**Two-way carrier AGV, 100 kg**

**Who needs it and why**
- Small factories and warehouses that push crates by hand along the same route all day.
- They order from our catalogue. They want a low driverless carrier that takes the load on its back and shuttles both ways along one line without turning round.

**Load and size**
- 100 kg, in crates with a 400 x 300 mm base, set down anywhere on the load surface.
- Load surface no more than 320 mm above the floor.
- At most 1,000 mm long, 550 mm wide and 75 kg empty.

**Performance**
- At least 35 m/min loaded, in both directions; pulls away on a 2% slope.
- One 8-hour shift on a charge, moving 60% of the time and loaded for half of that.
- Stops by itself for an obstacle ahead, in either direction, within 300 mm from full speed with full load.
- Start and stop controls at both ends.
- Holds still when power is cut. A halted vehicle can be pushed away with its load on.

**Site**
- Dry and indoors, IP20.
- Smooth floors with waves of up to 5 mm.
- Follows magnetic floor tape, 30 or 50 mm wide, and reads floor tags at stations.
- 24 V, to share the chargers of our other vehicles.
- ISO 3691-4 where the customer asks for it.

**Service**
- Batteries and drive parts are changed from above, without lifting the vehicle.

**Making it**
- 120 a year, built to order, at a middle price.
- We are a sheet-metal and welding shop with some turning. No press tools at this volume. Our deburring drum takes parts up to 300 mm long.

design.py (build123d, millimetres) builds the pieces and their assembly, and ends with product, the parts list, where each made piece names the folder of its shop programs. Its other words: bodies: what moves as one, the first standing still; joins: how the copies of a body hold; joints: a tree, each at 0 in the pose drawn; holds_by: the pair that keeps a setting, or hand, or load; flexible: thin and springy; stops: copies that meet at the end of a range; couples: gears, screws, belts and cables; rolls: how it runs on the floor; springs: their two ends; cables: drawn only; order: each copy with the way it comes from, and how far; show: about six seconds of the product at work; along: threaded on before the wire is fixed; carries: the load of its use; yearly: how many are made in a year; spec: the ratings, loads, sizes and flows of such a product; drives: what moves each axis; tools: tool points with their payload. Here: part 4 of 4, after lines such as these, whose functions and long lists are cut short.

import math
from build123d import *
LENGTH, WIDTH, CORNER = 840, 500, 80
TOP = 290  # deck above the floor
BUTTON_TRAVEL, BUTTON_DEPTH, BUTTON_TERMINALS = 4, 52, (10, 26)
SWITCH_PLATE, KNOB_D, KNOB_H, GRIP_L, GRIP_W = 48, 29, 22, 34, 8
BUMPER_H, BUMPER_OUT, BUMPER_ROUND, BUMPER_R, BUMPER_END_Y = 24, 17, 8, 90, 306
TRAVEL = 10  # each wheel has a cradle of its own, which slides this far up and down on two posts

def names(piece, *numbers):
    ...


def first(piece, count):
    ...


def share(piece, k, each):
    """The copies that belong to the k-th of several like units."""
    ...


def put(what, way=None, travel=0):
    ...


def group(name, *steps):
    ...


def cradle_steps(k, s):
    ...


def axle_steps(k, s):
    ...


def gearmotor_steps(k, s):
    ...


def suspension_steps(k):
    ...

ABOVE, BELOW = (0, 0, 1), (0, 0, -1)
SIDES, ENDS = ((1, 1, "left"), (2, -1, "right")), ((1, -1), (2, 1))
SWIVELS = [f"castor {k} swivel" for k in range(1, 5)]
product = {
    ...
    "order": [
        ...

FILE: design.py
        {"put": ["@electrics"], "path": [[0, 0, 12], [0, 130, 0], [0, 0, 200]]}, put(first("Plate screw", 4), ABOVE, 30),
        # each drive is built on the bench, and comes out through the hatch again after two screws and three plugs
        *[step for k, s, side in SIDES for step in (
            group(f"{side} drive", *cradle_steps(k, s), *axle_steps(k, s), *gearmotor_steps(k, s), *suspension_steps(k)),
            put(f"@{side} drive", ABOVE, 300), put(share("Bridge screw", k, 2), ABOVE, 270))],
        group("skirt", put("Skirt wall-1"), put("Skirt wall-2", (1, 0, 0), 440), put(first("Ledge", 2), ABOVE, 20), put(first("Grommet", 4), ABOVE, 20)),
        put("@skirt", ABOVE, 280),
        group("band",
              put("Band side-1"), put("Lap strip-1", (-1, 0, 0), 20), put("Band front-1", (0, -1, 0), 40), put("Band rear-1", (0, 1, 0), 40), put("Band side-2", (-1, 0, 0), 20),
              put("Lap strip-2", (1, 0, 0), 20),
              *[step for k, s in ENDS for step in (put([f"Scanner base-{k}", f"Scanner head-{k}"], (0, s, 0), 70), put(share("Scanner screw", k, 2), (0, -s, 0), 30))],
              put("Charge socket-1", (0, -1, 0), 40), put("Socket nut-1", (0, 1, 0), 70),
              put(["Release barrel-1", "Release knob-1"], (0, 1, 0), 80), put("Release ring nut-1", (0, -1, 0), 40), put("Release contacts-1", (0, -1, 0), 40)),
        put("@band", ABOVE, 190), put(first("Shell screw", 4), ABOVE, 30),
        group("cover",
              put("Deck-1"), put(first("Angle stud", 4) + first("Screen stud", 4), BELOW, 40), put("Cover wall-1", BELOW, 40), put("Cover wall-2", BELOW, 150),
              *[step for k, s in ENDS for step in (group(f"angle {k}", put(f"Deck angle-{k}"), put(share("Clinch nut M5", k, 2), (0, s, 0), 10)), put(f"@angle {k}", BELOW, 150))],
              put(first("Angle nut", 4), BELOW, 30),
              *[step for k, s in ENDS for step in (put(f"Deck socket-{k}", (0, s, 0), 30), put(f"Deck socket nut-{k}", (0, -s, 0), 30))],
              put("Power socket-1", (0, -1, 0), 30), put("Power socket nut-1", (0, 1, 0), 30),
              put(["Screen case-1", "Screen glass-1"], BELOW, 150), put(first("Screen nut", 4), BELOW, 30), put(["Gauge case-1", "Gauge glass-1"], ABOVE, 30),
              *[step for kind in ("Stop", "Start") for k in (1, 2) for step in (
                  put([f"{kind} barrel-{k}", f"{kind} cap-{k}"], ABOVE, 30), put(f"{kind} ring nut-{k}", BELOW, 30), put(f"{kind} contacts-{k}", BELOW, 130))],
              put(["Switch plate-1", "Switch knob-1"], ABOVE, 35), put("Switch ring nut-1", BELOW, 30), put("Switch body-1", BELOW, 130),
              put("Antenna-1", ABOVE, 30), put("Antenna nut-1", BELOW, 30)),
        put("@cover", ABOVE, 150),  # wired on the bench, as far as its three sockets
        *[put(first(piece, 2), (0, 1, 0), 45) for piece in ("Cover spacer", "Cover washer", "Cover screw")],
        *[put(pieces, (0, -1, 0), 45) for pieces in (first("Rear cover spacer", 2), names("Cover washer", 3, 4), first("Rear cover screw", 2))],
        put(first("Battery", 2), ABOVE, 280), put("Battery bar-1", ABOVE, 120), put("Bar nut-1", ABOVE, 120),
        *[put(first(f"Terminal {piece}", 4), ABOVE, 110) for piece in ("lug", "washer", "screw", "boot")],
        *[{"put": plugs, "path": [[0, -s * 45, 0], [0, 0, 90]]} for plugs, s in ((["Deck plug-1", "Power plug-1"], -1), (["Deck plug-2"], 1))],
        put("Hatch-1", ABOVE, 40), put(first("Hatch screw M6", 4) + first("Hatch screw M8", 2), ABOVE, 45),
    ],
    "show": [
        {"move": {"main switch": 60}, "seconds": 0.4},
        *[{"move": {"start front": at}, "seconds": 0.15} for at in (BUTTON_TRAVEL, 0, BUTTON_TRAVEL, 0)],
        {"move": {"roll": 240}, "seconds": 0.7},
        {"move": {"roll": 320, "left suspension": TRAVEL}, "seconds": 0.25},
        {"move": {"roll": 400, "left suspension": 0, "right suspension": TRAVEL}, "seconds": 0.25},
        {"move": {"roll": 480, "right suspension": 0}, "seconds": 0.25},
        {"move": {"roll": 700}, "seconds": 0.7},
        {"move": {"start rear": BUTTON_TRAVEL}, "seconds": 0.3},
        {"move": {"start rear": 0, "roll": 640, **{name: 180 for name in SWIVELS}}, "seconds": 0.9},
        {"move": {"roll": 0}, "seconds": 1.6},
        {"move": {"stop rear": BUTTON_TRAVEL}, "seconds": 0.4},
    ],
    "spec": {
        "size": [LENGTH + 2 * BUMPER_OUT, WIDTH, TOP + KNOB_H], "volts": 24, "ip": 20,
        "run_hours": 7.3,  # 80% of the 20 Ah that the batteries give at a mean 2.2 A: on a smooth floor, moving 60% of the time, half of that loaded
        "loads": [{"joint": f"{side} wheel", "newton_metres": 11.5} for _, _, side in SIDES],
        "grams": 60000,
    },
}
